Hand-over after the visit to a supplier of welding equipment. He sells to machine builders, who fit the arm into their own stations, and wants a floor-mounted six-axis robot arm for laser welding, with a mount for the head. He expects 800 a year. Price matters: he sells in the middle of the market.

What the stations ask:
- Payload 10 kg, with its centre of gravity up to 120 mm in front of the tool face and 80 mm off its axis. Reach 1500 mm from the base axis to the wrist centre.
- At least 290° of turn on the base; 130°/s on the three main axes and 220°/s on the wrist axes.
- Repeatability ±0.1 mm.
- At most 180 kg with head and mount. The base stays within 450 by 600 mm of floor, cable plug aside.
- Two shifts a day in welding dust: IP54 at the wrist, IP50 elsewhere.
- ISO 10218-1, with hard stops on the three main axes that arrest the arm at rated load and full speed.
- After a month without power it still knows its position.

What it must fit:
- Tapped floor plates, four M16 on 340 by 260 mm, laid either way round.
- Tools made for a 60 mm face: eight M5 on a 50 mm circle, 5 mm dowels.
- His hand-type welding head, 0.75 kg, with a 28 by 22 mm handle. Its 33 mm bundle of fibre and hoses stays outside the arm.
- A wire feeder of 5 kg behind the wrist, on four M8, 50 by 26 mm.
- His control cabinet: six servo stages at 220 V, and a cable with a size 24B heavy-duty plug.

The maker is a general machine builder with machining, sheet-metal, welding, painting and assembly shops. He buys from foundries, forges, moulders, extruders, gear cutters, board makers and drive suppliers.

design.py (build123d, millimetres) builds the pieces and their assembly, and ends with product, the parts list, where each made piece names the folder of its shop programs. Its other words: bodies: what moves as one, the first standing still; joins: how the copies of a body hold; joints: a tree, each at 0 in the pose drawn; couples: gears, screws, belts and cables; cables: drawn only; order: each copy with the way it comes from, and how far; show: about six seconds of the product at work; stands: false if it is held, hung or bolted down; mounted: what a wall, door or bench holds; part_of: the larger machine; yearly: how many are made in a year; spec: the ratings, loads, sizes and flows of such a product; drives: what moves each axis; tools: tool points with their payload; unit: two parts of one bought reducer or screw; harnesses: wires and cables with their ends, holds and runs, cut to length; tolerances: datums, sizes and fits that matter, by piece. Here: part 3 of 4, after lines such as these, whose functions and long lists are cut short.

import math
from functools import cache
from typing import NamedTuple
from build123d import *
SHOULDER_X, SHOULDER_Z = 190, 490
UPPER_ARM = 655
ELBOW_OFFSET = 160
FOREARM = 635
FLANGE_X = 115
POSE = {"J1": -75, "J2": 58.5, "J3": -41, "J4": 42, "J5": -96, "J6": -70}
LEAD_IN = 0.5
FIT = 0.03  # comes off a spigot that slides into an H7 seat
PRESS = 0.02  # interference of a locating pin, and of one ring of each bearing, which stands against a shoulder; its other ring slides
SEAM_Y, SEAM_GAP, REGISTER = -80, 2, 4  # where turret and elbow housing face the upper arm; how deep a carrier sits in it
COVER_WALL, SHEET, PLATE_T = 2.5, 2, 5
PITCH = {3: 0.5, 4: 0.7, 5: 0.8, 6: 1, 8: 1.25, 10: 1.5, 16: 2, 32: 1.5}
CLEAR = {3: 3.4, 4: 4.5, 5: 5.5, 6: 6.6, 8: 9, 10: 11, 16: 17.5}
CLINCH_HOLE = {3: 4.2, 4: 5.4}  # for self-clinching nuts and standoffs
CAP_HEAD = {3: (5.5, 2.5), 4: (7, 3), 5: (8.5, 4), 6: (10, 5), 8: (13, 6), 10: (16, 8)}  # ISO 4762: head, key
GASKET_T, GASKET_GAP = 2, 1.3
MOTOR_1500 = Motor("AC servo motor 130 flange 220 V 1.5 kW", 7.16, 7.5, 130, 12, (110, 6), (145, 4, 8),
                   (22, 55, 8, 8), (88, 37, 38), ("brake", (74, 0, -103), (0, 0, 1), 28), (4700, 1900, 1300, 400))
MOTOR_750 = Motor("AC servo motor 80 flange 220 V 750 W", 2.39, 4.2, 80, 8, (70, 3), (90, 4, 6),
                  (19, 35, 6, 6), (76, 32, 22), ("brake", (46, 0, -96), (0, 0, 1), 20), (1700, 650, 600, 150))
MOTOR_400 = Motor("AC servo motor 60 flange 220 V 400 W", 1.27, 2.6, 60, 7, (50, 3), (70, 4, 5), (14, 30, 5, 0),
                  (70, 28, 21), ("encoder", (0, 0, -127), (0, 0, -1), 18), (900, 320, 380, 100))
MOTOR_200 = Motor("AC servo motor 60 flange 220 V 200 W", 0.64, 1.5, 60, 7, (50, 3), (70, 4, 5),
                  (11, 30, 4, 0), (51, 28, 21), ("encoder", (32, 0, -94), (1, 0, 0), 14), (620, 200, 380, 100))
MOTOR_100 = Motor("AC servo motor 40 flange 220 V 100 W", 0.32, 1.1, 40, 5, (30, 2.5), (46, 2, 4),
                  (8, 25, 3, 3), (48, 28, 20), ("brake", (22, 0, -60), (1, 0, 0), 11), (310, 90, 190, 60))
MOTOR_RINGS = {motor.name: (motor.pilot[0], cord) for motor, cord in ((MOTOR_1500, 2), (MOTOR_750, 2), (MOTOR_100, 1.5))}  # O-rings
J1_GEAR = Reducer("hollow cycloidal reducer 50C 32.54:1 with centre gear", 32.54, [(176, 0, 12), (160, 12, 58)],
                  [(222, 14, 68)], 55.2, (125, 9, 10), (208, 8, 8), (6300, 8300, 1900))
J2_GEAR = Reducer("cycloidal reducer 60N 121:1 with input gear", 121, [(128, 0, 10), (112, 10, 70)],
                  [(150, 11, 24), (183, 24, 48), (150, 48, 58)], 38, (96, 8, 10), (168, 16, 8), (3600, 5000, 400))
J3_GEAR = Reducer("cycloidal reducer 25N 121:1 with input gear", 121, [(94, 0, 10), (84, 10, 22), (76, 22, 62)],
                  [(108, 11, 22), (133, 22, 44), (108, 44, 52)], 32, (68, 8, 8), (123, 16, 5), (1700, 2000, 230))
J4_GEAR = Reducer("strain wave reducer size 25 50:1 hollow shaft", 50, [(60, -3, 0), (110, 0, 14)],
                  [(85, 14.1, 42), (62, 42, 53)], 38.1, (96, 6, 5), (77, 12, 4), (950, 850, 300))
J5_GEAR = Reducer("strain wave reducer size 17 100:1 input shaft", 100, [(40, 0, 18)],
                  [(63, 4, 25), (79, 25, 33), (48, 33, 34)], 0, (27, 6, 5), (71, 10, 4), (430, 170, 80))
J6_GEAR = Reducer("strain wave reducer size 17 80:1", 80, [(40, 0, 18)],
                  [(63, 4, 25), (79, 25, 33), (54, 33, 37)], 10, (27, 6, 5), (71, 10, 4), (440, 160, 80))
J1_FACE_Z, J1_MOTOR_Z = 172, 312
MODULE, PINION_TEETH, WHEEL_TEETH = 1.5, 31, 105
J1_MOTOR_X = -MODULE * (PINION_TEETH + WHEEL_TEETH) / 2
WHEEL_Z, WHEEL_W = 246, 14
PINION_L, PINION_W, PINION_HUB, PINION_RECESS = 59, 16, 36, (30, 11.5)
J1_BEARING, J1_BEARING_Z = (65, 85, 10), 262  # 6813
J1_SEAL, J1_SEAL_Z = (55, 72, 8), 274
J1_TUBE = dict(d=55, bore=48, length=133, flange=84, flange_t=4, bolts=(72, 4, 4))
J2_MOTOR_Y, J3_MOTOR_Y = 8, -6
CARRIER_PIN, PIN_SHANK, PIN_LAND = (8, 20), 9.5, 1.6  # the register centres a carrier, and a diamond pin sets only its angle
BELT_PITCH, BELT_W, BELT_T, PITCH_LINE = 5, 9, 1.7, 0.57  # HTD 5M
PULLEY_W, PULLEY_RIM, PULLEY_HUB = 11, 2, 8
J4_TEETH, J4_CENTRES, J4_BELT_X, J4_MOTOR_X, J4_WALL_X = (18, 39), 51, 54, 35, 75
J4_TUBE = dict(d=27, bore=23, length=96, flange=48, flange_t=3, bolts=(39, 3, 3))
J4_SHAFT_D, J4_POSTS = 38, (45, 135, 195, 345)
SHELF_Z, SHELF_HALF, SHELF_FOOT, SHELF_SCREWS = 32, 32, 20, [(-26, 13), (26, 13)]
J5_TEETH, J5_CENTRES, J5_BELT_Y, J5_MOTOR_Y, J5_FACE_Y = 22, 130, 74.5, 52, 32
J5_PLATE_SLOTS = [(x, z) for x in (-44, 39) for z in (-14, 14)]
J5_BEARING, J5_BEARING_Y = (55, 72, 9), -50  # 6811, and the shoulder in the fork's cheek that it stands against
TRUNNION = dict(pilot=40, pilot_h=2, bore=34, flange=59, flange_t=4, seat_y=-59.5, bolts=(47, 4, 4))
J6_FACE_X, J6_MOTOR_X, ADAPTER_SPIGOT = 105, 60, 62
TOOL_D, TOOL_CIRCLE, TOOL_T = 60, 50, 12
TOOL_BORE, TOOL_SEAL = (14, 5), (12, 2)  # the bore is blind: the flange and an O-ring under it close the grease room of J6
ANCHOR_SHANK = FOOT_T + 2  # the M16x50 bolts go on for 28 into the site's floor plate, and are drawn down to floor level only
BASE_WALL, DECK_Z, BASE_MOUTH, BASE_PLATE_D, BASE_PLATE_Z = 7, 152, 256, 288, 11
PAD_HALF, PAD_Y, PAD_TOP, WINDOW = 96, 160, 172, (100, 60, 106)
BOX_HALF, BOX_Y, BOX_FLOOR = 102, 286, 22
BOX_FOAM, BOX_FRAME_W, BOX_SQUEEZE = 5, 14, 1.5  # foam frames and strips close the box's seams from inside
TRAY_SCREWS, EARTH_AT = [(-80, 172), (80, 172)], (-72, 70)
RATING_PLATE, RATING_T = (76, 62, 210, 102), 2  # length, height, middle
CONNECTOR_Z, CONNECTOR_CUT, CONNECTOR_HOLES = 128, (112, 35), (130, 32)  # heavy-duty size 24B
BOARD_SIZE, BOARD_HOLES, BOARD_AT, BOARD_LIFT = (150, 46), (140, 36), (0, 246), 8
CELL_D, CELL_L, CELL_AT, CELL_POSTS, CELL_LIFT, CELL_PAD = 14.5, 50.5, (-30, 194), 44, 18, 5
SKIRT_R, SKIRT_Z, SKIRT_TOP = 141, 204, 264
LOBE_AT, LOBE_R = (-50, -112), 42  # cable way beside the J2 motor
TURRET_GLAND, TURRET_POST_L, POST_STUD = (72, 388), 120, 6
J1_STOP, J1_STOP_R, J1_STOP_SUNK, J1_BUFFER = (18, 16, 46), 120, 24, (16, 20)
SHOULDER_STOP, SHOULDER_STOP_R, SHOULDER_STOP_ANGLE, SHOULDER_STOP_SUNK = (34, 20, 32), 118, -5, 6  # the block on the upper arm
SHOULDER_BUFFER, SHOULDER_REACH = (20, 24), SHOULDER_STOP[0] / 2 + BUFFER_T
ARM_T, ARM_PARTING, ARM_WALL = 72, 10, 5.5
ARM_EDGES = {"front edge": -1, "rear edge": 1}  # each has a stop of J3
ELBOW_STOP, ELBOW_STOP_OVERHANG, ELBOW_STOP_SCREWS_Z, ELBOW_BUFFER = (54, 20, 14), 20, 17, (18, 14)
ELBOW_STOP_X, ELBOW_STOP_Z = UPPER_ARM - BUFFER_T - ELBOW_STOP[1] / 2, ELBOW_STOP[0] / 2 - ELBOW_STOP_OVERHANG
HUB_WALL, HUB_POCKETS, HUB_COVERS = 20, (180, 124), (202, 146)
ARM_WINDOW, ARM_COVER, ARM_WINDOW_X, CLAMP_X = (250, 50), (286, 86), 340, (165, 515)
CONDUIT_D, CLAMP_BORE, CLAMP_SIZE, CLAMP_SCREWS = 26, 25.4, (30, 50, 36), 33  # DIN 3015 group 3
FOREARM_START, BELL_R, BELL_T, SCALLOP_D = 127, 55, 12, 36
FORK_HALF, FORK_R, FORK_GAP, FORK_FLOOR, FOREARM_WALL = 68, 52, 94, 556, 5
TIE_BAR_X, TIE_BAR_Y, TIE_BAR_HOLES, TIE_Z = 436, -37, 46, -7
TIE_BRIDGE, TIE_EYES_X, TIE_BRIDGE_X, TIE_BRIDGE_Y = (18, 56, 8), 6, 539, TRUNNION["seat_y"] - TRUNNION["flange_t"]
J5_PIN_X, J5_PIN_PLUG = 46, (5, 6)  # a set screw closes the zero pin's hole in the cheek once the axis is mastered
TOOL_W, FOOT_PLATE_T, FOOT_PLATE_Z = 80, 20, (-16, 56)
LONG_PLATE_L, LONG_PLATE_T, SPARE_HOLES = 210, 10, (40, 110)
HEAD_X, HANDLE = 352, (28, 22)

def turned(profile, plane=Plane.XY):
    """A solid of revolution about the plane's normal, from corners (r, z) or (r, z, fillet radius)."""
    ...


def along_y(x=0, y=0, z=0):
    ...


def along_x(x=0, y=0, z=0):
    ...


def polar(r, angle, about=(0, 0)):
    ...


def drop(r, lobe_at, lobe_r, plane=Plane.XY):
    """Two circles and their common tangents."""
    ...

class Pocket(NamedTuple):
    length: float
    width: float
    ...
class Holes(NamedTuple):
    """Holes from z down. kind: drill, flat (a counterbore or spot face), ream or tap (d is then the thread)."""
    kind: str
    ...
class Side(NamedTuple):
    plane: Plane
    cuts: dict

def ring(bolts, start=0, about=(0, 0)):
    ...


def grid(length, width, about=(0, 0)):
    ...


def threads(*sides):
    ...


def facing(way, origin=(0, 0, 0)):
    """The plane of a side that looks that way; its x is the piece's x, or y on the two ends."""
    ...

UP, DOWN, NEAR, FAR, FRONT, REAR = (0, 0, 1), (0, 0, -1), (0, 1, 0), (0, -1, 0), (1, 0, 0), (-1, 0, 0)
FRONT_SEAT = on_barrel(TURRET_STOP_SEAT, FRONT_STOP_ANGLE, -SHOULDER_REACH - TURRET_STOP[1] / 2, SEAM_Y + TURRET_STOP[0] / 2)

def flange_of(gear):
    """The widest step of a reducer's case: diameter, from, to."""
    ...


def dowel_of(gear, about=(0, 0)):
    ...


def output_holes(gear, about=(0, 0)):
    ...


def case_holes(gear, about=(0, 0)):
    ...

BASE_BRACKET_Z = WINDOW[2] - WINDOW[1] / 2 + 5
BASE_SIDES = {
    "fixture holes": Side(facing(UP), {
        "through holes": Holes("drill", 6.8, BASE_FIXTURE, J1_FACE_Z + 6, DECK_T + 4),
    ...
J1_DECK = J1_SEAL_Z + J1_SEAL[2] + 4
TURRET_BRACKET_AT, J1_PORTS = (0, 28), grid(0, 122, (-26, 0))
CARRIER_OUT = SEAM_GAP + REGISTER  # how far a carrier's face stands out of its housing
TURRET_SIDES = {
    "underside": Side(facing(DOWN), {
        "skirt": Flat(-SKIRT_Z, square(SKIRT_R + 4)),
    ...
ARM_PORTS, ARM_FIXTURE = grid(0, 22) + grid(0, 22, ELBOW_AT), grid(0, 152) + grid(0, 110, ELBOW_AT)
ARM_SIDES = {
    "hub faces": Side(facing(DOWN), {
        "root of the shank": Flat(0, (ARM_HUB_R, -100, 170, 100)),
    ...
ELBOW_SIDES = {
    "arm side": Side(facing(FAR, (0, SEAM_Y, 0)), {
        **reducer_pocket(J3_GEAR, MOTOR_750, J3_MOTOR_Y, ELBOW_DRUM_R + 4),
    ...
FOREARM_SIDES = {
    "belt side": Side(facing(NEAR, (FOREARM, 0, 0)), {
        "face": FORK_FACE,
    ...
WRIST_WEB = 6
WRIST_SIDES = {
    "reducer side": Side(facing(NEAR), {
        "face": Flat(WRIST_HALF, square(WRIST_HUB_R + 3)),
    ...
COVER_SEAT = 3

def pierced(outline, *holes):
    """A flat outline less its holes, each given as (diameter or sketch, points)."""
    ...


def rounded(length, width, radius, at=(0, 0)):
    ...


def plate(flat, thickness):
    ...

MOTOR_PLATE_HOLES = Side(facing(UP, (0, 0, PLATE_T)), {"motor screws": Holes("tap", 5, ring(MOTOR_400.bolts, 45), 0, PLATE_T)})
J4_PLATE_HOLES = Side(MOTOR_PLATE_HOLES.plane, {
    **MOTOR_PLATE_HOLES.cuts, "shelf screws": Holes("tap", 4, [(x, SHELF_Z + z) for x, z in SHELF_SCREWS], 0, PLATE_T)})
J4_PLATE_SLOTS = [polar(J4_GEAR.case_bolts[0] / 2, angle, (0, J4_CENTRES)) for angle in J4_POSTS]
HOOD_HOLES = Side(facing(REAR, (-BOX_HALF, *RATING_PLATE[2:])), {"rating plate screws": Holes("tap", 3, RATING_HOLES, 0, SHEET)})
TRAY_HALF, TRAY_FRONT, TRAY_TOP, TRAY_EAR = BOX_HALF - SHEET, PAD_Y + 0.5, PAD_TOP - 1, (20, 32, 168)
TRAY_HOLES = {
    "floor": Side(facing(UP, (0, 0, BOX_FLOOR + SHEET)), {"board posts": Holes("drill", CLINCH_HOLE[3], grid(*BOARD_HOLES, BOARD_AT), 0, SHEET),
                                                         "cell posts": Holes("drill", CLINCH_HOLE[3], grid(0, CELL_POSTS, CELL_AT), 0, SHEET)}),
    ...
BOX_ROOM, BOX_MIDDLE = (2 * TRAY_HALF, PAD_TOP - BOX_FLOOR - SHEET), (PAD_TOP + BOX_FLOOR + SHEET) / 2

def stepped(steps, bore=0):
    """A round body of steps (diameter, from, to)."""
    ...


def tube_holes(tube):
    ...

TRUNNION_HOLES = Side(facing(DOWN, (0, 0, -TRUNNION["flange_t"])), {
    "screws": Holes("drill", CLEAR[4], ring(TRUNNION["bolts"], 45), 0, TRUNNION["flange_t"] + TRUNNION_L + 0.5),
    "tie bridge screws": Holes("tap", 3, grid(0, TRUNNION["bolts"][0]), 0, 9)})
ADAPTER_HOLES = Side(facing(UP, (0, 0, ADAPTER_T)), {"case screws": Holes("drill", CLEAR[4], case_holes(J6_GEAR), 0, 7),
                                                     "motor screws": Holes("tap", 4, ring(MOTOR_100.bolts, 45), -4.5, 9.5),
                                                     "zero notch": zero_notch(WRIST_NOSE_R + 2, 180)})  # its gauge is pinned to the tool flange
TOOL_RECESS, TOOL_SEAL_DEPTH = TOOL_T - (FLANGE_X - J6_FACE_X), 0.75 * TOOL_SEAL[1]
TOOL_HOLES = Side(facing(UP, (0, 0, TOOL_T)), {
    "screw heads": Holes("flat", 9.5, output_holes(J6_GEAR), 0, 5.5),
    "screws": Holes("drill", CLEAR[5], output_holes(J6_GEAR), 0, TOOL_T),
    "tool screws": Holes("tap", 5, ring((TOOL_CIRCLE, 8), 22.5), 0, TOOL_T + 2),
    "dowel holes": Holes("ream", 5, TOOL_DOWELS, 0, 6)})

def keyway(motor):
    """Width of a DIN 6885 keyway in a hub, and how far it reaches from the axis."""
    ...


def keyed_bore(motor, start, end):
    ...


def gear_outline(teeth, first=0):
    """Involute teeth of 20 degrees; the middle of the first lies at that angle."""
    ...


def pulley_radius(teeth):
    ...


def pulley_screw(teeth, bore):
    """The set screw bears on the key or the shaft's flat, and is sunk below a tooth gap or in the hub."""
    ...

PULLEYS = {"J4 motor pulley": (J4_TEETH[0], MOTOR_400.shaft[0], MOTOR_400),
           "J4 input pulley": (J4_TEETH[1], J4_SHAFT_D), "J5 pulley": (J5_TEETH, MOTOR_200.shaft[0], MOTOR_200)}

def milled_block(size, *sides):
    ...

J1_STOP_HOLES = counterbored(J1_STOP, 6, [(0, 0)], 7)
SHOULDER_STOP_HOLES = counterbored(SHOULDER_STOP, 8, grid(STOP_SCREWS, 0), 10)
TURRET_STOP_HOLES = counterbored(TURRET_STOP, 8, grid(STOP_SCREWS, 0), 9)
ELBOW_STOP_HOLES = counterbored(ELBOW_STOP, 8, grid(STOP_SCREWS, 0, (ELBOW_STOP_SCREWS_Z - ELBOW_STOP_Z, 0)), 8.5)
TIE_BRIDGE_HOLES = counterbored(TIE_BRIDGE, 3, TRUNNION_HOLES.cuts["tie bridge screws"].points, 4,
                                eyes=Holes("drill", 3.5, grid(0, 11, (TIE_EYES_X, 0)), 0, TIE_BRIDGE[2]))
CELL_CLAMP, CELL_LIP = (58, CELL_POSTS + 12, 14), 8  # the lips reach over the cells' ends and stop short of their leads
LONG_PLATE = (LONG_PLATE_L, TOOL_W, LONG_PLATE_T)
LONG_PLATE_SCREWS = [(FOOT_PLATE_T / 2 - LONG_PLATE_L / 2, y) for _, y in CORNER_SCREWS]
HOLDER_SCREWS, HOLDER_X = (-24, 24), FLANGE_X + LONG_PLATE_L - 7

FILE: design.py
LONG_PLATE_HOLES = Side(facing(UP, (0, 0, LONG_PLATE_T)), {
    "screw heads": Holes("flat", 9.5, LONG_PLATE_SCREWS, 0, 5.5),
    "screws": Holes("drill", CLEAR[5], LONG_PLATE_SCREWS, 0, LONG_PLATE_T + 0.5),
    "wire feeder holes": Holes("tap", 8, [(x - LONG_PLATE_L / 2, 0) for x in SPARE_HOLES], 0, LONG_PLATE_T + 3),
    "guide holes": Holes("tap", 4, grid(0, 38, (LONG_PLATE_L / 2 - 26, 0)), 0, LONG_PLATE_T + 2),
    "holder screws": Holes("drill", CLEAR[5], [(HOLDER_X - FLANGE_X - LONG_PLATE_L / 2, y) for y in HOLDER_SCREWS], 0, LONG_PLATE_T + 0.5)})


def make_bracket_plate():
    return milled_block(LONG_PLATE, LONG_PLATE_HOLES)


# The holder laps on to the plate's end and leaves the head's switch free; the clamp draws the head's handle against its underside.
HOLDER, HOLDER_AT, CLAMP_Y, HEAD_CLAMP = (78, 72, 8), (350, 0), -25, (50, 20, HANDLE[1] + 10)
CLAMP_HOLES = grid(HEAD_CLAMP[0] - 11, 0)
HOLDER_HOLES = Side(facing(UP, (0, 0, HOLDER[2])), {
    "switch window": Pocket(44, 64, 7, -HOLDER[2] - 0.5, (9, 18)),
    "plate screws": Holes("tap", 5, [(HOLDER_X - HOLDER_AT[0], y - HOLDER_AT[1]) for y in HOLDER_SCREWS], 0, HOLDER[2] + 2),
    "clamp screws": Holes("tap", 5, [(HEAD_X + x - HOLDER_AT[0], CLAMP_Y - HOLDER_AT[1]) for x, _ in CLAMP_HOLES], 0, HOLDER[2] + 2)})
HEAD_CLAMP_CUTS = Side(facing(UP, (0, 0, HEAD_CLAMP[2])), {
    "jaw": Pocket(HANDLE[0] + 0.2, 46, 7, 0.5 - HANDLE[1]),
    "screws": Holes("drill", CLEAR[5], CLAMP_HOLES, 0, HEAD_CLAMP[2] + 0.5)})


def make_head_holder():
    return milled_block(HOLDER, HOLDER_HOLES)


def make_head_clamp():
    return milled_block(HEAD_CLAMP, HEAD_CLAMP_CUTS)


BOARD_T, BOARD_CORNER = 1.6, 2
# Socket: its middle, and the nets on its pins. J1 to J6 serve the axes of those names, J7 the controller, J8 and J9 the cells.
BOARD_SOCKETS = {**{axis: ((22 * n - 55, -6), ["+5V", "GND", f"{axis}_A", f"{axis}_B", "VBAT", "SCREEN"]) for n, axis in enumerate(POSE)},
                 "J7": ((41.25, 13), ["+5V_IN", "GND", *(f"{axis}_{line}" for axis in POSE for line in "AB"), "SCREEN"]),
                 "J8": ((-56, 16), ["CELL1", "GND"]), "J9": ((-66, 7), ["CELL2", "GND"])}


def make_encoder_board():
    """Joins the six encoder cables to the base's connector, and feeds them from two cells through diodes and a fuse"""
    return plate(pierced(rounded(*BOARD_SIZE, BOARD_CORNER), (3.2, grid(*BOARD_HOLES))), BOARD_T)


# ================================================================ bought parts
def tapped(size, points, start, end):
    return [{"male": False, "d": size, "pitch": PITCH[size], "from": [x, y, start], "to": [x, y, end]} for x, y in points]


def drill(d, points, start, end):
    """Upright holes in the part that is being built."""
    add([Solid.make_cylinder(d / 2, abs(end - start), Plane((x, y, min(start, end)))) for x, y in points], mode=Mode.SUBTRACT)


def ring_groove(bore, z):
    """The groove of a 2 mm O-ring in the face at z of the part that is being built."""
    add(stepped([(bore + 4.8, z - 1.5, z + 1.5)], bore - 0.8), mode=Mode.SUBTRACT)


def hexagon(flats, start, end):
    with BuildPart() as prism:
        with BuildSketch(Plane.XY.offset(start)):
            RegularPolygon(flats / 2, 6, major_radius=False)
        extrude(amount=end - start)
    return prism.part


@cache
def make_cap_screw(size, length):
    head, key = CAP_HEAD[size]
    with BuildPart() as screw:
        add(turned([(0, -length), (size / 2 - 0.4, -length), (size / 2, 0.4 - length), (size / 2, 0),
                    (head / 2, 0), (head / 2, 0.9 * size), (head / 2 - 0.1 * size, size), (0, size)]))
        add(hexagon(key, 0.45 * size, size), mode=Mode.SUBTRACT)
    return screw.part


@cache
def make_set_screw(size, length):
    with BuildPart() as screw:
        add(stepped([(size, -length, 0)]))
        add(hexagon(size / 2, -0.4 * length, 0), mode=Mode.SUBTRACT)
    return screw.part


def make_port_plug():
    with BuildPart() as plug:
        add(stepped([(8, -8, 0), (13, 0, 3)]))
        add(hexagon(5, -1, 3), mode=Mode.SUBTRACT)
    return plug.part


def make_anchor_bolt():
    with BuildPart() as bolt:
        add(hexagon(24, 0, 10))
        add(turned([(0, 0), (14, 0), (14, 8.5), (11.5, 10), (0, 10)]), mode=Mode.INTERSECT)
        add(stepped([(16, -ANCHOR_SHANK, 0)]))
    return bolt.part


def make_ring(bore, outside, width):
    return stepped([(outside, 0, width)], bore)


def make_bearing_ring(bearing, outer):
    bore, outside, width = bearing
    middle = (bore + outside) / 2
    with BuildPart() as race:  # the row of balls is drawn as a bead on the inner ring
        add(make_ring(middle + 0.05, outside, width) if outer else make_ring(bore, middle - 0.05, width))
        with Locations((0, 0, width / 2)):
            Torus(middle / 2, width / 4 + 0.05 * outer, mode=Mode.SUBTRACT if outer else Mode.ADD)
    return race.part


def make_oil_seal():
    bore, outside, width = (J1_SEAL[0] - 0.6) / 2, (J1_SEAL[1] + 0.2) / 2, J1_SEAL[2]
    return turned([(outside, 0), (outside, width), (bore + 1, width), (bore, 2), (bore + 1, 0.5),
                   (bore + 2.5, 0.5), (bore + 3, width - 2), (outside - 2, width - 2), (outside - 2, 0)])


def make_o_ring(bore, cord=2):
    with BuildPart() as seal:
        Torus((bore + cord) / 2, cord / 2)
    return seal.part


def make_dowel(d, length):
    return turned([(0, 0), (d / 2 - 0.4, 0), (d / 2, 1), (d / 2, length - 1), (d / 2 - 0.4, length), (0, length)])


def make_diamond_pin(d, length):
    """Its round shank is pressed into the link. The head has two lands, which are set along the carrier's bolt circle."""
    with BuildPart() as pin:
        add(make_dowel(d + PRESS, length))
        with BuildSketch(Plane.XY.offset(PIN_SHANK)):
            Circle(d)
            with BuildSketch(mode=Mode.SUBTRACT):
                Circle((d - FIT) / 2)
                land = math.sqrt((d - FIT) ** 2 - PIN_LAND ** 2) / 2
                side = [(PIN_LAND / 2, -d), (PIN_LAND / 2, -land), (d / 2 - 1, 0), (PIN_LAND / 2, land), (PIN_LAND / 2, d)]
                Polygon(*side, *((-x, -y) for x, y in side), align=None, mode=Mode.INTERSECT)
        extrude(amount=length, mode=Mode.SUBTRACT)
    return pin.part


def make_post(size, length, stud=0):
    """A hexagon spacer that is tapped at both ends, or has a stud at its foot."""
    with BuildPart() as post:
        add(hexagon(CAP_HEAD[size][0], 0, length))
        if stud:
            add(stepped([(size, -stud, 0)]))
        else:
            drill(size, [(0, 0)], 0, 10)
        drill(size, [(0, 0)], length, length - 10)
    return post.part


def make_clinch_nut():
    return stepped([(CLINCH_HOLE[4], -0.9, 0), (7.9, 0, 2)], 4)


def make_belt(teeth, centres):
    """The belt's back, which lies on the tips of the pulleys' teeth. The first pulley is at the origin, the second along x."""
    # The belt's own teeth are left off
    first, second = map(pulley_radius, teeth)
    with BuildSketch() as band:
        add(drop(first + BELT_T, (centres, 0), second + BELT_T))
        add(drop(first, (centres, 0), second), mode=Mode.SUBTRACT)
    with BuildPart() as belt:
        extrude(band.sketch, amount=BELT_W / 2, both=True)
    return belt.part


# ---------------------------------------------------------------- motors
def motor_section(motor, start, end, relief=True):
    """A length of the square body, with its corners cut back for the screws."""
    circle, _, size = motor.bolts
    with BuildPart() as body:
        with BuildSketch(Plane.XY.offset(start)):
            Rectangle(motor.square, motor.square)
            Circle(circle / 2 + size + 0.5, mode=Mode.INTERSECT)
            if relief:
                with PolarLocations(circle / 2 + 5, 4, 45):
                    SlotCenterToCenter(10, CAP_HEAD[size][0] + 1.5, mode=Mode.SUBTRACT)
        extrude(amount=end - start)
    return body.part


def socket_block(motor):
    _, at, out, spacing = motor.socket
    with BuildPart() as block:
        with BuildSketch(Plane(at, x_dir=(0, 1, 0), z_dir=out)):
            RectangleRounded(2 * spacing, 0.75 * spacing, 2)
        extrude(amount=-0.6 * spacing)
    return block.part


def motor_part(motor, part, start, end, room):
    """Stator, brake or encoder: a length of the body with the room for what turns in it."""
    with BuildPart() as body:
        if part == "encoder" and motor.socket[0] != part:
            add(turned([(0, start), (0.36 * motor.square + 3, start, 3), (0.36 * motor.square + 3, end), (0, end)]))
        else:
            add(motor_section(motor, start, end))
        if part == "stator":
            add([motor_section(motor, -motor.flange_t, 0, relief=False), stepped([(motor.pilot[0] - FIT, 0, motor.pilot[1])])])
            drill(CLEAR[motor.bolts[2]], ring(motor.bolts, 45), -motor.flange_t, 0)
        if motor.socket[0] == part:
            add(socket_block(motor))
        add(stepped(room), mode=Mode.SUBTRACT)
    return body.part


def journal(motor):
    return motor.shaft[0] + 3


def make_stator(motor):
    length = motor.lengths[0]
    return motor_part(motor, "stator", -length, 0, [(journal(motor) + 0.06, -length, 10), (motor.square / 2 + 1, 7 - length, -13)])


def make_brake(motor):
    start, end = -sum(motor.lengths[:2]), -motor.lengths[0]
    return motor_part(motor, "brake", start, end, [(journal(motor) + 1, start, end), (0.6 * motor.square + 2, end - 8.2, end - 3.8)])


def make_encoder(motor):
    end = -sum(motor.lengths[:2])
    return motor_part(motor, "encoder", -sum(motor.lengths), end, [(0.6 * motor.square, end - 12, end)])


def make_rotor(motor):
    """Shaft with its key, magnets, brake disc and code disc."""
    (d, length, key, thread), stator, back = motor.shaft, -motor.lengths[0], -sum(motor.lengths[:2])
    shoulder = motor.pilot[1] + 2
    with BuildPart() as rotor:
        add(stepped([(d - 0.01, shoulder, length), (journal(motor), back - 8, shoulder), (motor.square / 2, stator + 7.1, -13.1),
                     (0.6 * motor.square, stator - 8, stator - 4), (0.45 * motor.square, back - 8, back - 6)]))
        chamfer(rotor.edges().group_by(Axis.Z)[-1], LEAD_IN)
        with Locations((0, 0, (shoulder + length) / 2 + 1)):
            Box(keyway(motor)[1] - 0.3, key - 0.02, length - shoulder - 5, align=(Align.MIN, Align.CENTER, Align.CENTER))
        if thread:
            drill(thread, [(0, 0)], length, length - 3 * thread)
    return rotor.part


# ---------------------------------------------------------------- reducers
# O-rings: in the output face, and in the back of the case's flange.
GEAR_RINGS = {J1_GEAR.name: (66, 184), J2_GEAR.name: (64, 152), J3_GEAR.name: (44, 110), J6_GEAR.name: (None, 58)}


def output_depth(gear):
    return 2 * gear.output_bolts[2] + 3


def make_reducer_case(gear):
    # The discs, splines, main bearings and lip seal inside each unit are left off
    _, start, end = flange_of(gear)
    with BuildPart() as case:
        add(stepped(gear.case))
        add(stepped([(d + 0.08, a, b + 0.05) for d, a, b in gear.output]), mode=Mode.SUBTRACT)
        if gear is J4_GEAR:
            add(stepped([(gear.bore, 0, 60), (62, 22, 32)]), mode=Mode.SUBTRACT)
            drill(4, case_holes(gear), end, end - 12)
        else:
            drill(CLEAR[gear.case_bolts[2]], case_holes(gear), start, end)
        if gear is J1_GEAR:
            drill(160, [(0, 0)], start, end)
        if gear in (J5_GEAR, J6_GEAR):
            add(stepped([(42, 18, 31), (18.06, 31, 40)]), mode=Mode.SUBTRACT)
        if gear.name in GEAR_RINGS:
            ring_groove(GEAR_RINGS[gear.name][1], end)
    return case.part


def make_reducer_output(gear):
    (d, start, end), *rest = gear.output
    with BuildPart() as output:
        add(stepped([(d - FIT, start, end), *rest], gear.bore))
        drill(gear.output_bolts[2], output_holes(gear), 0, output_depth(gear))
        if gear is J4_GEAR:
            add(stepped([(45, start, 6)], J4_TUBE["d"]))
            drill(3, ring(J4_TUBE["bolts"], 60), start, start + 8)
        if gear in (J1_GEAR, J2_GEAR, J3_GEAR):
            drill(8, dowel_of(gear), 0, 12)
            ring_groove(GEAR_RINGS[gear.name][0], 0)
    return output.part

def make_centre_gear():
    wheel, bearing = WHEEL_Z - J1_FACE_Z, J1_BEARING_Z - J1_FACE_Z
    with BuildPart() as gear:
        extrude(Plane.XY.offset(wheel) * gear_outline(WHEEL_TEETH), amount=WHEEL_W, dir=UP)
        add(stepped([(72, J1_GEAR.output[-1][2] + 0.1, bearing), (J1_BEARING[0] + PRESS, bearing, bearing + J1_BEARING[2])]))
        add(stepped([(136, wheel + 6, wheel + WHEEL_W)], 84), mode=Mode.SUBTRACT)
        drill(J1_TUBE["d"] + 2, [(0, 0)], 0, 120)
    return gear.part


INPUT_WEB = {J2_GEAR.name: 27, J3_GEAR.name: 33, J6_GEAR.name: 2}


def shaft_end(motor, motor_z):
    return motor_z - motor.shaft[1]


def make_reducer_input(gear, motor, motor_z):
    """The input gear or wave generator that comes with the reducer, bored for the motor's shaft. motor_z: where the motor's flange lies."""
    tip, shoulder = shaft_end(motor, motor_z), motor_z - motor.pilot[1] - 2
    start = tip - INPUT_WEB[gear.name] - 0.5
    with BuildPart() as piece:
        add(stepped([(9, start, 19), (18, 19, shoulder), (41, 22, 30.9)] if gear is J6_GEAR
                    else [(gear.bore - 12, start, tip - 8), (gear.bore - 2, tip - 8, shoulder)]))
        add(keyed_bore(motor, tip - 0.5, shoulder), mode=Mode.SUBTRACT)
        mouth = motor.shaft[0] / 2 + LEAD_IN
        add(turned([(0, shoulder - mouth), (mouth, shoulder), (0, shoulder)]), mode=Mode.SUBTRACT)
        drill(CLEAR[motor.shaft[3]], [(0, 0)], start, tip)
    return piece.part


def make_j4_input():
    end = FOREARM_START - J4_BELT_X + 8
    with BuildPart() as shaft:
        add(stepped([(J4_SHAFT_D - 0.01, 7, end), (61, 22.1, 31.9)], J4_TUBE["d"] + 2))
        with Locations((J4_SHAFT_D / 2, 0, end - 8)):
            Box(2, 20, 16, mode=Mode.SUBTRACT)
    return shaft.part


def make_j5_input():
    shoulder = J5_BELT_Y - J5_FACE_Y - PULLEY_W / 2 - PULLEY_RIM
    with BuildPart() as shaft:
        add(stepped([(41, 18.1, 30.9), (18, 30, shoulder), (MOTOR_200.shaft[0] - 0.01, shoulder, shoulder + 13)]))
        with Locations((0, 0, shoulder + 7)):
            Box(keyway(MOTOR_200)[1] - 0.3, MOTOR_200.shaft[2] - 0.02, 10, align=(Align.MIN, Align.CENTER, Align.CENTER))
    return shaft.part


# ---------------------------------------------------------------- electrical fittings and the laser head
def make_conduit_gland():
    with BuildPart() as gland:
        add([stepped([(32, -10, 0)]), hexagon(36, 0, 6), turned([(0, 6), (17.5, 6), (17.5, 22, 3), (0, 22)])])
        Hole(CONDUIT_D / 2)
    return gland.part


def make_conduit_clamp():
    # Its two halves are drawn as one
    length, width, height = CLAMP_SIZE
    with BuildPart() as clamp:
        extrude(rounded(length, width, 8), amount=height)
        with Locations(along_x(z=height / 2)):
            Cylinder(CLAMP_BORE / 2, length, mode=Mode.SUBTRACT)
        drill(CLEAR[6], grid(0, CLAMP_SCREWS), 0, height)
    return clamp.part


INSERT_DEPTH, MODULE_PITCH = 8, 14.7
MODULE_X = [MODULE_PITCH * (n - 2.5) for n in range(6)]


def make_base_connector():
    """Bulkhead housing of size 24B with its two latches and its frame of six modules."""
    with BuildPart() as connector:
        extrude(rounded(140, 43, 4), amount=4)
        extrude(rounded(118, 43, 5), amount=28)
        extrude(rounded(CONNECTOR_CUT[0] - 2, CONNECTOR_CUT[1] - 1, 3), amount=-INSERT_DEPTH)
        extrude(Plane.XY.offset(14) * rounded(110, 35, 3), amount=14, mode=Mode.SUBTRACT)
        with Locations([(x, 0, 19) for x in MODULE_X]):
            Box(13.5, 30, 10)
        with Locations([(x, y, 26) for x, y in grid(96, 45)]):
            Box(22, 3, 26)
        with Locations([(x, 0, 37) for x in (-58, 58)]):
            Box(4, 48, 4)
        drill(CLEAR[4], grid(*CONNECTOR_HOLES), 0, 4)
    return connector.part


def make_cell():
    return turned([(0, 0), (CELL_D / 2, 0, 1), (CELL_D / 2, CELL_L, 1), (0, CELL_L)])


HANDLE_END, HEAD_Y, HEAD_Z = -58, 55, 3


def make_laser_head():
    """The beam leaves along x. The origin lies on the middle line of the handle, which holds the collimator and takes the fibre."""
    top = HEAD_Z + 16
    with BuildPart() as head:
        extrude(Plane.XZ.offset(-HEAD_Y) * rounded(*HANDLE, 4), amount=HEAD_Y - HANDLE_END)
        extrude(along_y(-2, HANDLE_END, 1) * rounded(34, 26, 4), amount=21)  # fibre socket
        extrude(Plane.XY.offset(-5) * rounded(52, 58, 5, (2, 17)), amount=5 + HANDLE[1] / 2)  # grip, with the gas and water ways
        extrude(along_x(-52, HEAD_Y, HEAD_Z) * rounded(28, 32, 3), amount=102)  # mirror and lens housing
        add(turned([(0, -96), (11, -96, 2), (11, -58), (10, -58), (10, -52), (0, -52)], along_x(0, HEAD_Y + 3, HEAD_Z + 4)))  # wobble motor
        add(turned([(0, 50), (11, 50), (11, 56), (10, 56), (13, 74), (14, 74), (14, 84, 1), (10, 84), (10, 81), (0, 81)], along_x(0, HEAD_Y, HEAD_Z)))  # nozzle holder
        extrude(Plane.XY.offset(top) * rounded(16, 24, 2, (36, HEAD_Y)), amount=2)  # drawer of the protective window
        extrude(Plane.XY.offset(HANDLE[1] / 2) * rounded(40, 48, 8, (7, 13)), amount=4)  # switch plate
        add(turned([(0, 0), (8, 0), (8, 20, 3), (0, 20)], Plane((4, 3, 0))))  # trigger button
        drill(4, grid(0, 14, (36, HEAD_Y)) + grid(24, 0, (-8, HEAD_Y)), top - 1, top + 2)
    return head.part

# ================================================================ where the copies lie
BASE = Location()
TURRET = Rot(0, 0, POSE["J1"] - 90)
ARM = TURRET * Pos(SHOULDER_X, 0, SHOULDER_Z) * Rot(0, -POSE["J2"], 0)
ELBOW = ARM * Pos(0, 0, UPPER_ARM) * Rot(0, -POSE["J3"], 0)
FORE = ELBOW * Pos(0, 0, ELBOW_OFFSET) * Rot(POSE["J4"], 0, 0)
WRIST = FORE * Pos(FOREARM, 0, 0) * Rot(0, -POSE["J5"], 0)
TOOL = WRIST * Rot(POSE["J6"], 0, 0)


def on(frame, way, origin, x=None):
    """A place in a frame, with its z along that way."""
    return frame * (Plane(origin, x, way) if x else facing(way, origin)).location


def at_points(place, points, z=0, flip=False):
    return [place * Pos(x, y, z) * Rot(180 * flip, 0, 0) for x, y in points]


def at_holes(place, side, name, lift=0):
    """Places for what goes into these holes, lifted by what it clamps."""
    return at_points(place * side.plane.location, side.cuts[name].points, side.cuts[name].z + lift)


CARRIER_Y = SEAM_Y - CARRIER_OUT
ARM_PLACE = on(ARM, FAR, (0, SEAM_Y - SEAM_GAP, 0), UP)
CASE = {"J1": TURRET * Pos(0, 0, J1_FACE_Z), "J2": on(TURRET, NEAR, (SHOULDER_X, CARRIER_Y, SHOULDER_Z)), "J3": on(ELBOW, NEAR, (0, CARRIER_Y, 0)),
        "J4": on(ELBOW, REAR, (FOREARM_START, 0, ELBOW_OFFSET)),
        "J5": on(FORE, NEAR, (FOREARM, J5_FACE_Y, 0)), "J6": on(WRIST, REAR, (J6_FACE_X, 0, 0))}
OUTPUT = {"J1": Pos(0, 0, J1_FACE_Z), "J2": on(ARM, NEAR, (0, CARRIER_Y, 0), UP), "J3": on(ARM, NEAR, (0, CARRIER_Y, UPPER_ARM), UP),
          "J4": on(FORE, REAR, (FOREARM_START, 0, 0)), "J5": on(WRIST, NEAR, (0, J5_FACE_Y, 0)), "J6": on(TOOL, REAR, (J6_FACE_X, 0, 0))}
MOUNT = {"J1": on(TURRET, DOWN, (J1_MOTOR_X, 0, J1_MOTOR_Z)),
         "J2": on(TURRET, FAR, (SHOULDER_X, J2_MOTOR_Y, SHOULDER_Z), (LOBE_AT[0], 0, LOBE_AT[1])),
         "J3": on(ELBOW, FAR, (0, J3_MOTOR_Y, 0), UP), "J4": on(ELBOW, FRONT, (J4_MOTOR_X, 0, ELBOW_OFFSET - J4_CENTRES), UP),
         "J5": on(FORE, NEAR, (FOREARM - J5_CENTRES, J5_MOTOR_Y, 0), REAR), "J6": on(WRIST, FRONT, (J6_MOTOR_X, 0, 0), FAR)}
# Axis: motor, reducer, the body that carries them, the body that the reducer's output is bolted to.
DRIVES = {"J1": (MOTOR_1500, J1_GEAR, "turret", "base"), "J2": (MOTOR_1500, J2_GEAR, "turret", "upper arm"),
          "J3": (MOTOR_750, J3_GEAR, "elbow", "upper arm"),
          "J4": (MOTOR_400, J4_GEAR, "elbow", "forearm"), "J5": (MOTOR_200, J5_GEAR, "forearm", "wrist"), "J6": (MOTOR_100, J6_GEAR, "wrist", "tool")}
MOTOR_GAP = {"J2": J2_MOTOR_Y - CARRIER_Y, "J3": J3_MOTOR_Y - CARRIER_Y, "J6": J6_FACE_X - J6_MOTOR_X}
INPUT = {**CASE, **{axis: MOUNT[axis] * Pos(0, 0, gap) * Rot(180, 0, 0) for axis, gap in MOTOR_GAP.items()}}

RED, BLACK, ZINC, SILVER, BLACKENED = "#a3142a paint", "#1c1c1e paint", "zinc steel", "#d6d8da paint", "blackened steel"
FOAM, BUFFER = ("foam", "black foam"), ("rubber PU", "black rubber")
PIECES, PLACES, BODIES = {}, {}, {"base": []}


def piece(name, body, places, **entry):
    """Lists copies of a piece: the body that carries them, and where they lie."""
    places, known = places if isinstance(places, list) else [places], PLACES.setdefault(name, [])
    PIECES.setdefault(name, entry)
    BODIES.setdefault(body, []).extend(f"{name}-{len(known) + n + 1}" for n in range(len(places)))
    known += places
    return places[0]


def made(name, body, places, material, finish, *sides):
    return piece(name, body, places, folder=name.lower().replace(" ", "_"), material=material, finish=finish, threads=threads(*sides))


def bought(name, body, places, sold_as, **more):
    return piece(name, body, places, bought=sold_as, **more)


SCREWS = {}


def screws(name, body, places, size, length, finish=BLACKENED):
    SCREWS[name] = size, length
    bought(name, body, places, f"ISO4762 M{size}x{length}", finish=finish)


def sunk_screws(name, body, place, side, size, length, finish=BLACKENED):
    screws(name, body, at_holes(place, side, "screws", -side.cuts["screw heads"].depth), size, length, finish)


def buffers(name, body, block, size, buffer):
    """One is glued to each end of a stop block, level with its top."""
    made(name, body, [on(block, end, (end[0] * size[0] / 2, 0, size[2] - buffer[1] / 2)) for end in (FRONT, REAR)], *BUFFER)


def o_ring(name, body, place, bore, cord=2):
    bought(name, body, place, f"ORING {bore}x{cord}", finish="black rubber", material="rubber NBR")


# ---------------------------------------------------------------- links
made("Base", "base", BASE, "cast iron", BLACK, *BASE_SIDES.values())
made("Turret", "turret", TURRET, "cast iron", RED, *TURRET_SIDES.values())
made("Upper arm", "upper arm", ARM_PLACE, "cast iron", RED, *ARM_SIDES.values())
made("Elbow housing", "elbow", ELBOW, "aluminium A356", RED, *ELBOW_SIDES.values())
made("Forearm", "forearm", FORE, "aluminium A356", RED, *FOREARM_SIDES.values())
made("Wrist body", "wrist", WRIST, "aluminium A356", RED, *WRIST_SIDES.values())
FLANGE = made("Tool flange", "tool", on(TOOL, FRONT, (FLANGE_X - TOOL_T, 0, 0)), "steel C45", BLACKENED, TOOL_HOLES)
o_ring("J6 output seal", "tool", FLANGE * Pos(0, 0, TOOL_RECESS + TOOL_SEAL_DEPTH / 2), *TOOL_SEAL)

# ---------------------------------------------------------------- motors and reducers
# Screw lengths: motor, case, output; and the wall that the output screws pass.
DRIVE_SCREWS = {"J1": (25, 65, 35, J1_FACE_Z - DECK_Z), "J2": (25, 40, 35, HUB_WALL - REGISTER), "J3": (20, 35, 30, HUB_WALL - REGISTER),
                "J4": (12, 20, 22, BELL_T), "J5": (12, 16, 16, WRIST_WEB), "J6": (12, 25, 14, FLANGE_X - J6_FACE_X - 5.5)}
J4_CASE_POSTS = [polar(J4_GEAR.case_bolts[0] / 2, -angle) for angle in J4_POSTS]
for axis, (motor, gear, carrier, driven) in DRIVES.items():
    motor_screw, case_screw, output_screw, wall = DRIVE_SCREWS[axis]
    _, front, back = flange_of(gear)
    in_grease = "oil seal, " if motor.name in MOTOR_RINGS else ""
    for part, grams, finish in zip(("stator", "rotor", "brake", "encoder"), motor.grams,
                                   ("black paint", "steel", "dark grey paint", "black plastic")):
        bought(f"{axis} motor {part}", f"{axis} rotor" if part == "rotor" else carrier, MOUNT[axis],
               f"{motor.name} with {in_grease}24 V brake and absolute encoder, {axis}", grams=grams, finish=finish,
               threads=tapped(motor.shaft[3], [(0, 0)], motor.shaft[1],
                              motor.shaft[1] - 3 * motor.shaft[3]) if part == "rotor" and motor.shaft[3] else [])
    bought(f"{axis} reducer case", carrier, CASE[axis], gear.name, grams=gear.grams[0], finish=BLACKENED,
           threads=tapped(4, case_holes(gear), back, back - 12) if gear is J4_GEAR else [])
    bought(f"{axis} reducer output", driven, OUTPUT[axis], gear.name, grams=gear.grams[1], finish=BLACKENED,
           threads=tapped(gear.output_bolts[2], output_holes(gear), 0,
                          output_depth(gear)) + (tapped(3, ring(J4_TUBE["bolts"], 60), -3, 5) if gear is J4_GEAR else []))
    bought(f"{axis} reducer input", f"{axis} rotor" if axis in MOTOR_GAP else f"{axis} input",
           INPUT[axis], gear.name, grams=gear.grams[2], finish="steel")
    screws(f"{axis} motor screw", carrier, at_points(MOUNT[axis], ring(motor.bolts, 45), -motor.flange_t, True), motor.bolts[2], motor_screw)
    holes = [p for p in case_holes(gear) if gear is not J4_GEAR or min(math.dist(p, q) for q in J4_CASE_POSTS) > 1]
    head_z, from_output = {"J4": (FOREARM_START - J4_WALL_X, False), "J5": (back, False)}.get(axis, (front, True))
    screws(f"{axis} case screw", carrier, at_points(CASE[axis], holes, head_z, from_output), gear.case_bolts[2], case_screw, ZINC)
    screws(f"{axis} output screw", driven, at_points(OUTPUT[axis], output_holes(gear), -wall, True), gear.output_bolts[2], output_screw, ZINC)
    if axis in MOTOR_GAP:
        web = shaft_end(motor, MOTOR_GAP[axis]) - INPUT_WEB[gear.name] - 0.5
        screws(f"{axis} shaft screw", f"{axis} rotor", at_points(INPUT[axis], [(0, 0)], web, True), motor.shaft[3], 10 if gear is J6_GEAR else 45)
    output_ring, case_ring = GEAR_RINGS.get(gear.name, (None, None))
    if motor.name in MOTOR_RINGS:
        bore, cord = MOTOR_RINGS[motor.name]
        o_ring(f"{axis} motor seal", carrier, MOUNT[axis] * Pos(0, 0, 0.75 * cord / 2), bore, cord)
    for part, body, place, bore in (("case", carrier, CASE[axis] * Pos(0, 0, back - 0.75), case_ring),
                                    ("output", driven, OUTPUT[axis] * Pos(0, 0, 0.75), output_ring)):
        if bore:
            o_ring(f"{axis} {part} seal", body, place, bore)
    if output_ring:
        bought("Carrier dowel", driven, at_points(OUTPUT[axis], dowel_of(gear), -PIN_SHANK),
               "diamond dowel pin {}x{}, hardened and ground, shank p6".format(*CARRIER_PIN), material="steel", finish="steel")

# ---------------------------------------------------------------- J1: pinion, cable tube, bearing, seal and stop
PINION = made("J1 pinion", "J1 rotor", TURRET * Pos(J1_MOTOR_X, 0, J1_MOTOR_Z - MOTOR_1500.pilot[1] - 2 - PINION_L),
              "case-hardening steel 16MnCr5", "steel")
bought("Pinion washer", "J1 rotor", PINION * Pos(0, 0, PINION_RECESS[1] - 3), "washer DIN 440 9x28x3", material="steel", finish=ZINC)
screws("J1 shaft screw", "J1 rotor", at_points(PINION, [(0, 0)], PINION_RECESS[1] - 3, True), 8, 20)
for axis, body, tube, place, material, length in (("J1", "base", J1_TUBE, Pos(0, 0, DECK_Z), "steel C45", 12),
                                                  ("J4", "forearm", J4_TUBE, OUTPUT["J4"] * Pos(0, 0, -3), "aluminium 6061-T6", 8)):
    made(f"{axis} cable tube", body, place, material, BLACKENED if "steel" in material else "aluminium")
    screws(f"{axis} tube screw", body, at_holes(place, tube_holes(tube), "screws"), tube["bolts"][2], length)
o_ring("J1 tube seal", "base", Pos(0, 0, DECK_Z + 0.75), J1_TUBE["d"])
for part, body, grams in (("outer", "turret", 70), ("inner", "J1 input", 55)):
    bought(f"J1 bearing {part} ring", body, TURRET * Pos(0, 0, J1_BEARING_Z), "ball bearing 6813 C3 65x85x10", grams=grams, finish="steel")
bought("J1 oil seal", "turret", TURRET * Pos(0, 0, J1_SEAL_Z), "shaft seal 55x72x8", material="rubber NBR", finish="black rubber", grams=25)
J1_STOP_PLACE = made("J1 stop", "turret", on(TURRET, DOWN, (J1_STOP_R, 0, SKIRT_Z + J1_STOP_SUNK), NEAR), "steel C45", BLACKENED)
sunk_screws("J1 stop screw", "turret", J1_STOP_PLACE, J1_STOP_HOLES, 6, 50)
buffers("J1 buffer", "turret", J1_STOP_PLACE, J1_STOP, J1_BUFFER)
bought("J1 grease plug", "turret", at_points(TURRET, J1_PORTS, J1_BEARING_Z + 8.5), "ISO4026 M8x8")
# J2 and J3 are greased at the hubs of the upper arm, and drain on the motor's side of their reducers; J4 to J6 are greased for life.
bought("Hub grease plug", "upper arm", at_points(ARM_PLACE, ARM_PORTS, HUB_WALL), "ISO4026 M8x8")
bought("J3 drain plug", "elbow", at_holes(ELBOW, ELBOW_SIDES["grease drain"], "port", -0.5), "ISO4026 M8x8")

# ---------------------------------------------------------------- base fittings and connector box
bought("Anchor washer", "base", at_holes(BASE, BASE_SIDES["top"], "anchor seats", -1), "ISO7089 M16", finish=ZINC)
bought("Anchor bolt", "base", at_holes(BASE, BASE_SIDES["top"], "anchor seats", 2),
       "anchor bolt M16, class 10.9", finish=ZINC, material="steel", hosted=True,
       threads=[{"male": True, "d": 16, "pitch": PITCH[16], "from": [0, 0, 0], "to": [0, 0, -ANCHOR_SHANK]}])
bought("Base plug", "base", at_holes(BASE, BASE_SIDES["fixture holes"], "fixture holes"), "ISO4026 M8x8")
made("Base plate", "base", on(BASE, DOWN, (0, 0, BASE_PLATE_Z)), "steel DC01", BLACK)
screws("Base plate screw", "base", at_holes(BASE, BASE_SIDES["underside"], "plate screws", SHEET), 4, 8)
BASE_BRACKET = made("Cable bracket", "base", on(BASE, FAR, (0, PAD_Y + SHEET, BASE_BRACKET_Z), REAR), "steel DC01", ZINC)
screws("Base bracket screw", "base", at_holes(BASE, BASE_SIDES["rear"], "bracket screws", SHEET), 4, 10)
screws("Earth screw", "base", at_holes(BASE, BASE_SIDES["rear"], "earth screw", 0.8), 5, 10, ZINC)
made("Box tray", "base", BASE, "steel DC01", BLACK)
for side, holes in (("back", "connector screws"), ("left ear", "hood screws"), ("right ear", "hood screws")):
    bought("Clinch nut", "base", at_points(TRAY_HOLES[side].plane.location, TRAY_HOLES[side].cuts[holes].points, -SHEET, True),
           "CLINCH M4", finish=ZINC)
# Serrated washers bite through the powder coat, and earth tray and hood to the base; they are drawn flat
SERRATED, SERRATED_T = dict(sold_as="serrated lock washer DIN 6798 A5.3", material="steel", finish=ZINC), 0.6
bought("Tray washer", "base", at_points(BASE, TRAY_SCREWS, BOX_FLOOR + SHEET), **SERRATED)
bought("Hood washer", "base", at_holes(BASE, BASE_SIDES["top"], "hood screws", SHEET), **SERRATED)
screws("Tray screw", "base", at_points(BASE, TRAY_SCREWS, BOX_FLOOR + SHEET + SERRATED_T), 5, 12)
made("Box front gasket", "base", on(BASE, FAR, (0, PAD_Y + BOX_FOAM, BOX_MIDDLE)), *FOAM)
made("Box back gasket", "base", on(BASE, FAR, (0, BOX_Y - SHEET, BOX_MIDDLE)), *FOAM)
made("Box side gasket", "base", at_points(BASE, grid(2 * (TRAY_HALF + BOX_SQUEEZE) - BOX_FOAM, 0, (0, (PAD_Y + BOX_Y - SHEET) / 2)), BOX_FLOOR + SHEET), *FOAM)
made("Box hood", "base", BASE, "steel DC01", BLACK, HOOD_HOLES)
screws("Hood top screw", "base", at_holes(BASE, BASE_SIDES["top"], "hood screws", SHEET + SERRATED_T), 5, 10)
screws("Hood side screw", "base",
       [place for ear in ("left ear", "right ear") for place in at_holes(BASE, TRAY_HOLES[ear], "hood screws", SHEET)], 4, 8)
made("Rating plate", "base", HOOD_HOLES.plane.location, "aluminium 5052-H32", "#3a3a3e paint")
screws("Rating plate screw", "base", at_holes(BASE, HOOD_HOLES, "rating plate screws", RATING_T), 3, RATING_T + SHEET, ZINC)
bought("Base connector", "base", TRAY_HOLES["back"].plane.location,
       "heavy-duty bulkhead connector 24B, 6 modules (6, 6, 12 and 12 power contacts, blank, 17 signal contacts), 250 V 10 A", finish="grey paint", grams=380)
screws("Connector screw", "base", at_holes(BASE, TRAY_HOLES["back"], "connector screws", 4), 4, 10)
TRAY_Z = BOX_FLOOR + SHEET
bought("Board post", "base", at_holes(BASE, TRAY_HOLES["floor"], "board posts", -SHEET), f"STANDOFF M3x{SHEET + BOARD_LIFT}", finish=ZINC)
made("Encoder board", "base", Pos(*BOARD_AT, TRAY_Z + BOARD_LIFT), "FR4", "green plastic")
screws("Board screw", "base", at_holes(BASE, TRAY_HOLES["floor"], "board posts", BOARD_LIFT + BOARD_T), 3, 6, ZINC)
bought("Backup cell", "base", [on(BASE, FRONT, (x - CELL_L / 2, y, TRAY_Z + CELL_D / 2)) for x, y in grid(0, 16, CELL_AT)],
       "lithium cell ER14505 3.6 V, sleeved, with leads", finish="blue plastic", grams=19)
bought("Cell post", "base", at_holes(BASE, TRAY_HOLES["floor"], "cell posts", -SHEET), f"STANDOFF M3x{SHEET + CELL_LIFT}", finish=ZINC)
bought("Cell pad", "base", Pos(*CELL_AT, TRAY_Z + CELL_LIFT - CELL_PAD),
       f"self-adhesive foam pad 46x28x{CELL_PAD}", material="foam", finish="black foam")
made("Cell clamp", "base", Pos(*CELL_AT, TRAY_Z + CELL_LIFT - CELL_LIP), "PVC", "grey plastic")
screws("Cell clamp screw", "base", at_holes(BASE, TRAY_HOLES["floor"], "cell posts", CELL_LIFT + CELL_CLAMP[2] - CELL_LIP), 3, 12, ZINC)

# ---------------------------------------------------------------- turret, upper arm and elbow fittings
GLAND = dict(sold_as="conduit gland M32x1.5", material="PA6", finish="black plastic",
             threads=[{"male": True, "d": 32, "pitch": 1.5, "from": [0, 0, 0], "to": [0, 0, -10]}])
PORT_PLUG = dict(sold_as="screw plug M8 with collar", material="steel", finish=ZINC,
                 threads=[{"male": True, "d": 8, "pitch": 1.25, "from": [0, 0, 0], "to": [0, 0, -8]}])
bought("Turret bracket post", "turret", at_holes(TURRET, TURRET_SIDES["top"], "bracket screws"), f"hexagon spacer M4x{TURRET_POST_L} male-female",
       finish=ZINC, material="steel", threads=[{"male": True, "d": 4, "pitch": PITCH[4], "from": [0, 0, 0], "to": [0, 0, -POST_STUD]},
                                               *tapped(4, [(0, 0)], TURRET_POST_L, TURRET_POST_L - 10)])
TURRET_BRACKET = piece("Cable bracket", "turret", TURRET * Pos(*TURRET_BRACKET_AT, J1_DECK + TURRET_POST_L))
screws("Turret bracket screw", "turret", at_holes(TURRET, TURRET_SIDES["top"], "bracket screws", TURRET_POST_L + SHEET), 4, 8)
TURRET_GLAND_PLACE = bought("Conduit gland", "turret", at_holes(TURRET, TURRET_SIDES["arm side"], "gland"), **GLAND)
ELBOW_GLAND_PLACE = bought("Conduit gland", "elbow", at_holes(ELBOW, ELBOW_SIDES["arm side"], "gland"), **GLAND)
for name, body, frame, side, holes, finish in (("Wedge cover", "turret", TURRET, TURRET_SIDES["wedge seat"], "cover screws", "#1e1f22 plastic"),
                                               ("Shoulder cap", "turret", TURRET, TURRET_SIDES["cap side"], "cap screws", "#1e1f22 plastic"),
                                               ("Elbow cap", "elbow", ELBOW, ELBOW_SIDES["cap side"], "cap screws", "#1e1f22 plastic"),
                                               ("Rear cover", "elbow", ELBOW, ELBOW_SIDES["rear seat"], "cover screws", "#c4c4c8 plastic")):
    rim = frame * side.plane.offset(side.cuts["rim"].z).location
    made(f"{name.split()[0]} gasket", body, rim * Pos(0, 0, (GASKET_GAP - GASKET_T) / 2), *FOAM)
    made(name, body, rim * Pos(0, 0, GASKET_GAP), "ABS V0", finish)
    screws(f"{name} screw", body, at_holes(frame, side, holes, GASKET_GAP + COVER_SEAT), side.cuts[holes].d, 12, ZINC if "cap" in name else BLACKENED)
TURRET_STOP_PLACE = made("Turret stop", "turret", TURRET * FRONT_SEAT.location, "steel C45", ZINC)
sunk_screws("Turret stop screw", "turret", TURRET_STOP_PLACE, TURRET_STOP_HOLES, 8, 30, ZINC)
SHOULDER_STOP_PLACE = made("Shoulder stop", "upper arm",
                           on(ARM_PLACE * Rot(0, 0, SHOULDER_STOP_ANGLE), DOWN, (SHOULDER_STOP_R, 0, SHOULDER_STOP_SUNK), NEAR), "steel C45", ZINC)
sunk_screws("Shoulder stop screw", "upper arm", SHOULDER_STOP_PLACE, SHOULDER_STOP_HOLES, 8, 35, ZINC)
buffers("Shoulder buffer", "upper arm", SHOULDER_STOP_PLACE, SHOULDER_STOP, SHOULDER_BUFFER)
for edge, hand in ARM_EDGES.items():
    seat = ARM_SIDES[edge].plane
    block = made("Elbow stop", "upper arm", on(ARM_PLACE, seat.z_dir, (ELBOW_STOP_X, seat.origin.Y, ELBOW_STOP_Z), UP), "steel C45", BLACKENED)
    sunk_screws("Elbow stop screw", "upper arm", block, ELBOW_STOP_HOLES, 8, 16, ZINC)
    made("Elbow buffer", "upper arm", on(block, (0, hand, 0), ((ELBOW_BUFFER[0] - ELBOW_STOP[0]) / 2, hand * ELBOW_STOP[1] / 2, ELBOW_STOP[2] / 2)), *BUFFER)
for name, d, x in zip(("Shoulder hub cover", "Elbow hub cover"), HUB_COVERS, (0, UPPER_ARM)):
    made(name, "upper arm", ARM_PLACE * Pos(x, 0, ARM_T), "aluminium 5052-H32", RED)
made("Arm cover", "upper arm", ARM_PLACE * Pos(ARM_WINDOW_X, 0, ARM_T), "aluminium 5052-H32", RED)
screws("Arm cover screw", "upper arm", at_holes(ARM_PLACE, ARM_SIDES["outer face"], "cover screws", SHEET), 4, 10)
bought("Conduit clamp", "upper arm", at_points(ARM_PLACE, [(x, 0) for x in CLAMP_X], ARM_T),
       "pipe clamp DIN 3015 group 3, 25.4 mm", material="PP", finish="black plastic")
screws("Conduit clamp screw", "upper arm", at_holes(ARM_PLACE, ARM_SIDES["outer face"], "clamp screws", CLAMP_SIZE[2]), 6, 45)
bought("Port plug", "elbow", at_holes(ELBOW, ELBOW_SIDES["cap side"], "key hole"), **PORT_PLUG)  # over the J4 pulley's set screw: no grease
bought("Port plug", "wrist", at_holes(WRIST, WRIST_SIDES["top"], "test port"), **PORT_PLUG)  # to look for grease at the J6 motor: no inlet
bought("Port plug", "turret", at_holes(TURRET, TURRET_SIDES["grease outlet"], "port") + at_holes(TURRET, TURRET_SIDES["front"], "drain"), **PORT_PLUG)

# ---------------------------------------------------------------- belt stages of J4 and J5
J4_POST_L = J4_WALL_X - J4_MOTOR_X - PLATE_T
bought("J4 plate stud", "elbow", at_points(CASE["J4"], J4_CASE_POSTS, FOREARM_START - J4_WALL_X + 7), "ISO4026 M4x25")
bought("J4 plate post", "elbow", at_points(CASE["J4"], J4_CASE_POSTS, FOREARM_START - J4_WALL_X), f"hexagon spacer M4x{J4_POST_L} female-female",
       finish=ZINC, material="steel", threads=tapped(4, [(0, 0)], 0, 10) + tapped(4, [(0, 0)], J4_POST_L, J4_POST_L - 10))
J4_PLATE = made("J4 motor plate", "elbow", on(ELBOW, FRONT, (J4_MOTOR_X, 0, ELBOW_OFFSET - J4_CENTRES)), "mild steel S235", ZINC, J4_PLATE_HOLES)
screws("J4 plate screw", "elbow", at_points(J4_PLATE, J4_PLATE_SLOTS, 0, True), 4, 12)
J5_PLATE = made("J5 motor plate", "forearm", on(FORE, NEAR, (FOREARM - J5_CENTRES, J5_MOTOR_Y, 0)), "mild steel S235", ZINC, MOTOR_PLATE_HOLES)
screws("J5 plate screw", "forearm", at_points(J5_PLATE, J5_PLATE_SLOTS, PLATE_T), 4, 14)
for name, body, place in (("J4 motor pulley", "J4 rotor", MOUNT["J4"] * Pos(0, 0, J4_BELT_X - J4_MOTOR_X)),
                          ("J4 input pulley", "J4 input", CASE["J4"] * Pos(0, 0, FOREARM_START - J4_BELT_X)),
                          ("J5 pulley", "J5 rotor", MOUNT["J5"] * Pos(0, 0, J5_BELT_Y - J5_MOTOR_Y) * Rot(180, 0, 0)),
                          ("J5 pulley", "J5 input", CASE["J5"] * Pos(0, 0, J5_BELT_Y - J5_FACE_Y))):
    teeth, bore, *keyed = PULLEYS[name]
    hole, seat = pulley_screw(teeth, bore), keyway(*keyed)[1] - 0.3 if keyed else bore / 2 - 1
    made(name, body, place, "aluminium 7075-T6", "aluminium", hole)
    bought("Pulley set screw", body, on(place, FRONT, (seat + 6, 0, hole.plane.origin.Z)), "ISO4026 M3x6")
SHELF = made("Cable shelf", "elbow", on(J4_PLATE, NEAR, (0, SHELF_Z, 0)), "steel DC01", ZINC)
screws("Cable shelf screw", "elbow", at_points(J4_PLATE, J4_PLATE_HOLES.cuts["shelf screws"].points, -SHEET, True), 4, 8)
bought("J4 belt", "elbow", PLACES["J4 motor pulley"][0], "toothed belt HTD 250-5M-9", material="rubber CR", finish="black rubber")
bought("J5 belt", "forearm", on(FORE, NEAR, (FOREARM - J5_CENTRES, J5_BELT_Y, 0)),
       "toothed belt HTD 370-5M-9", material="rubber CR", finish="black rubber")

# ---------------------------------------------------------------- fork
for part, body, grams in (("outer", "forearm", 46), ("inner", "wrist", 37)):
    bought(f"J5 bearing {part} ring", body, on(FORE, FAR, (FOREARM, J5_BEARING_Y, 0)), "ball bearing 6811-2RS C3 55x72x9", grams=grams, finish="steel")
TRUNNION_PLACE = made("Wrist trunnion", "wrist", on(WRIST, NEAR, (0, TRUNNION["seat_y"], 0)), "steel C45", BLACKENED, TRUNNION_HOLES)

screws("Trunnion screw", "wrist", at_holes(TRUNNION_PLACE, TRUNNION_HOLES, "screws"), 4, 30)
for body, place in (("wrist", on(WRIST, FAR, (0, TIE_BRIDGE_Y, 0))), ("forearm", on(FORE, FAR, (TIE_BRIDGE_X, TIE_BRIDGE_Y, 0), REAR))):
    made("Tie bridge", body, place, "aluminium 6061-T6", "aluminium")
    sunk_screws("Tie bridge screw", body, place, TIE_BRIDGE_HOLES, 3, 10)
made("Tie bar", "forearm", on(FORE, FAR, (TIE_BAR_X, TIE_BAR_Y, 0)), "steel DC01", ZINC)
screws("Tie bar screw", "forearm", at_holes(FORE, FOREARM_SIDES["cable side"], "tie bar screws", SHEET), 4, 10)
bought("Zero pin plug", "forearm", at_holes(FORE, FOREARM_SIDES["cable side"], "zero pin plug", -0.5), "ISO4026 M{}x{}".format(*J5_PIN_PLUG))
for side in (FOREARM_SIDES["belt side"], FOREARM_SIDES["cable side"]):
    made("Oval gasket", "forearm", FORE * side.plane.offset(FORK_HALF + (GASKET_GAP - GASKET_T) / 2).location, *FOAM)
    made("Oval cover", "forearm", FORE * side.plane.offset(FORK_HALF + GASKET_GAP).location, "ABS V0", "#2c2e32 plastic")
    screws("Oval cover screw", "forearm", at_holes(FORE, side, "cover screws", GASKET_GAP + COVER_SEAT), 3, 10, ZINC)
made("J6 adapter", "wrist", on(WRIST, FRONT, (J6_MOTOR_X, 0, 0)), "aluminium 6061-T6", "black anodised aluminium", ADAPTER_HOLES)

# ---------------------------------------------------------------- bracket and head
ANODISED = "#d6d8da anodised aluminium"
PLATE_TOP = FOOT_PLATE_Z[1] + LONG_PLATE_T
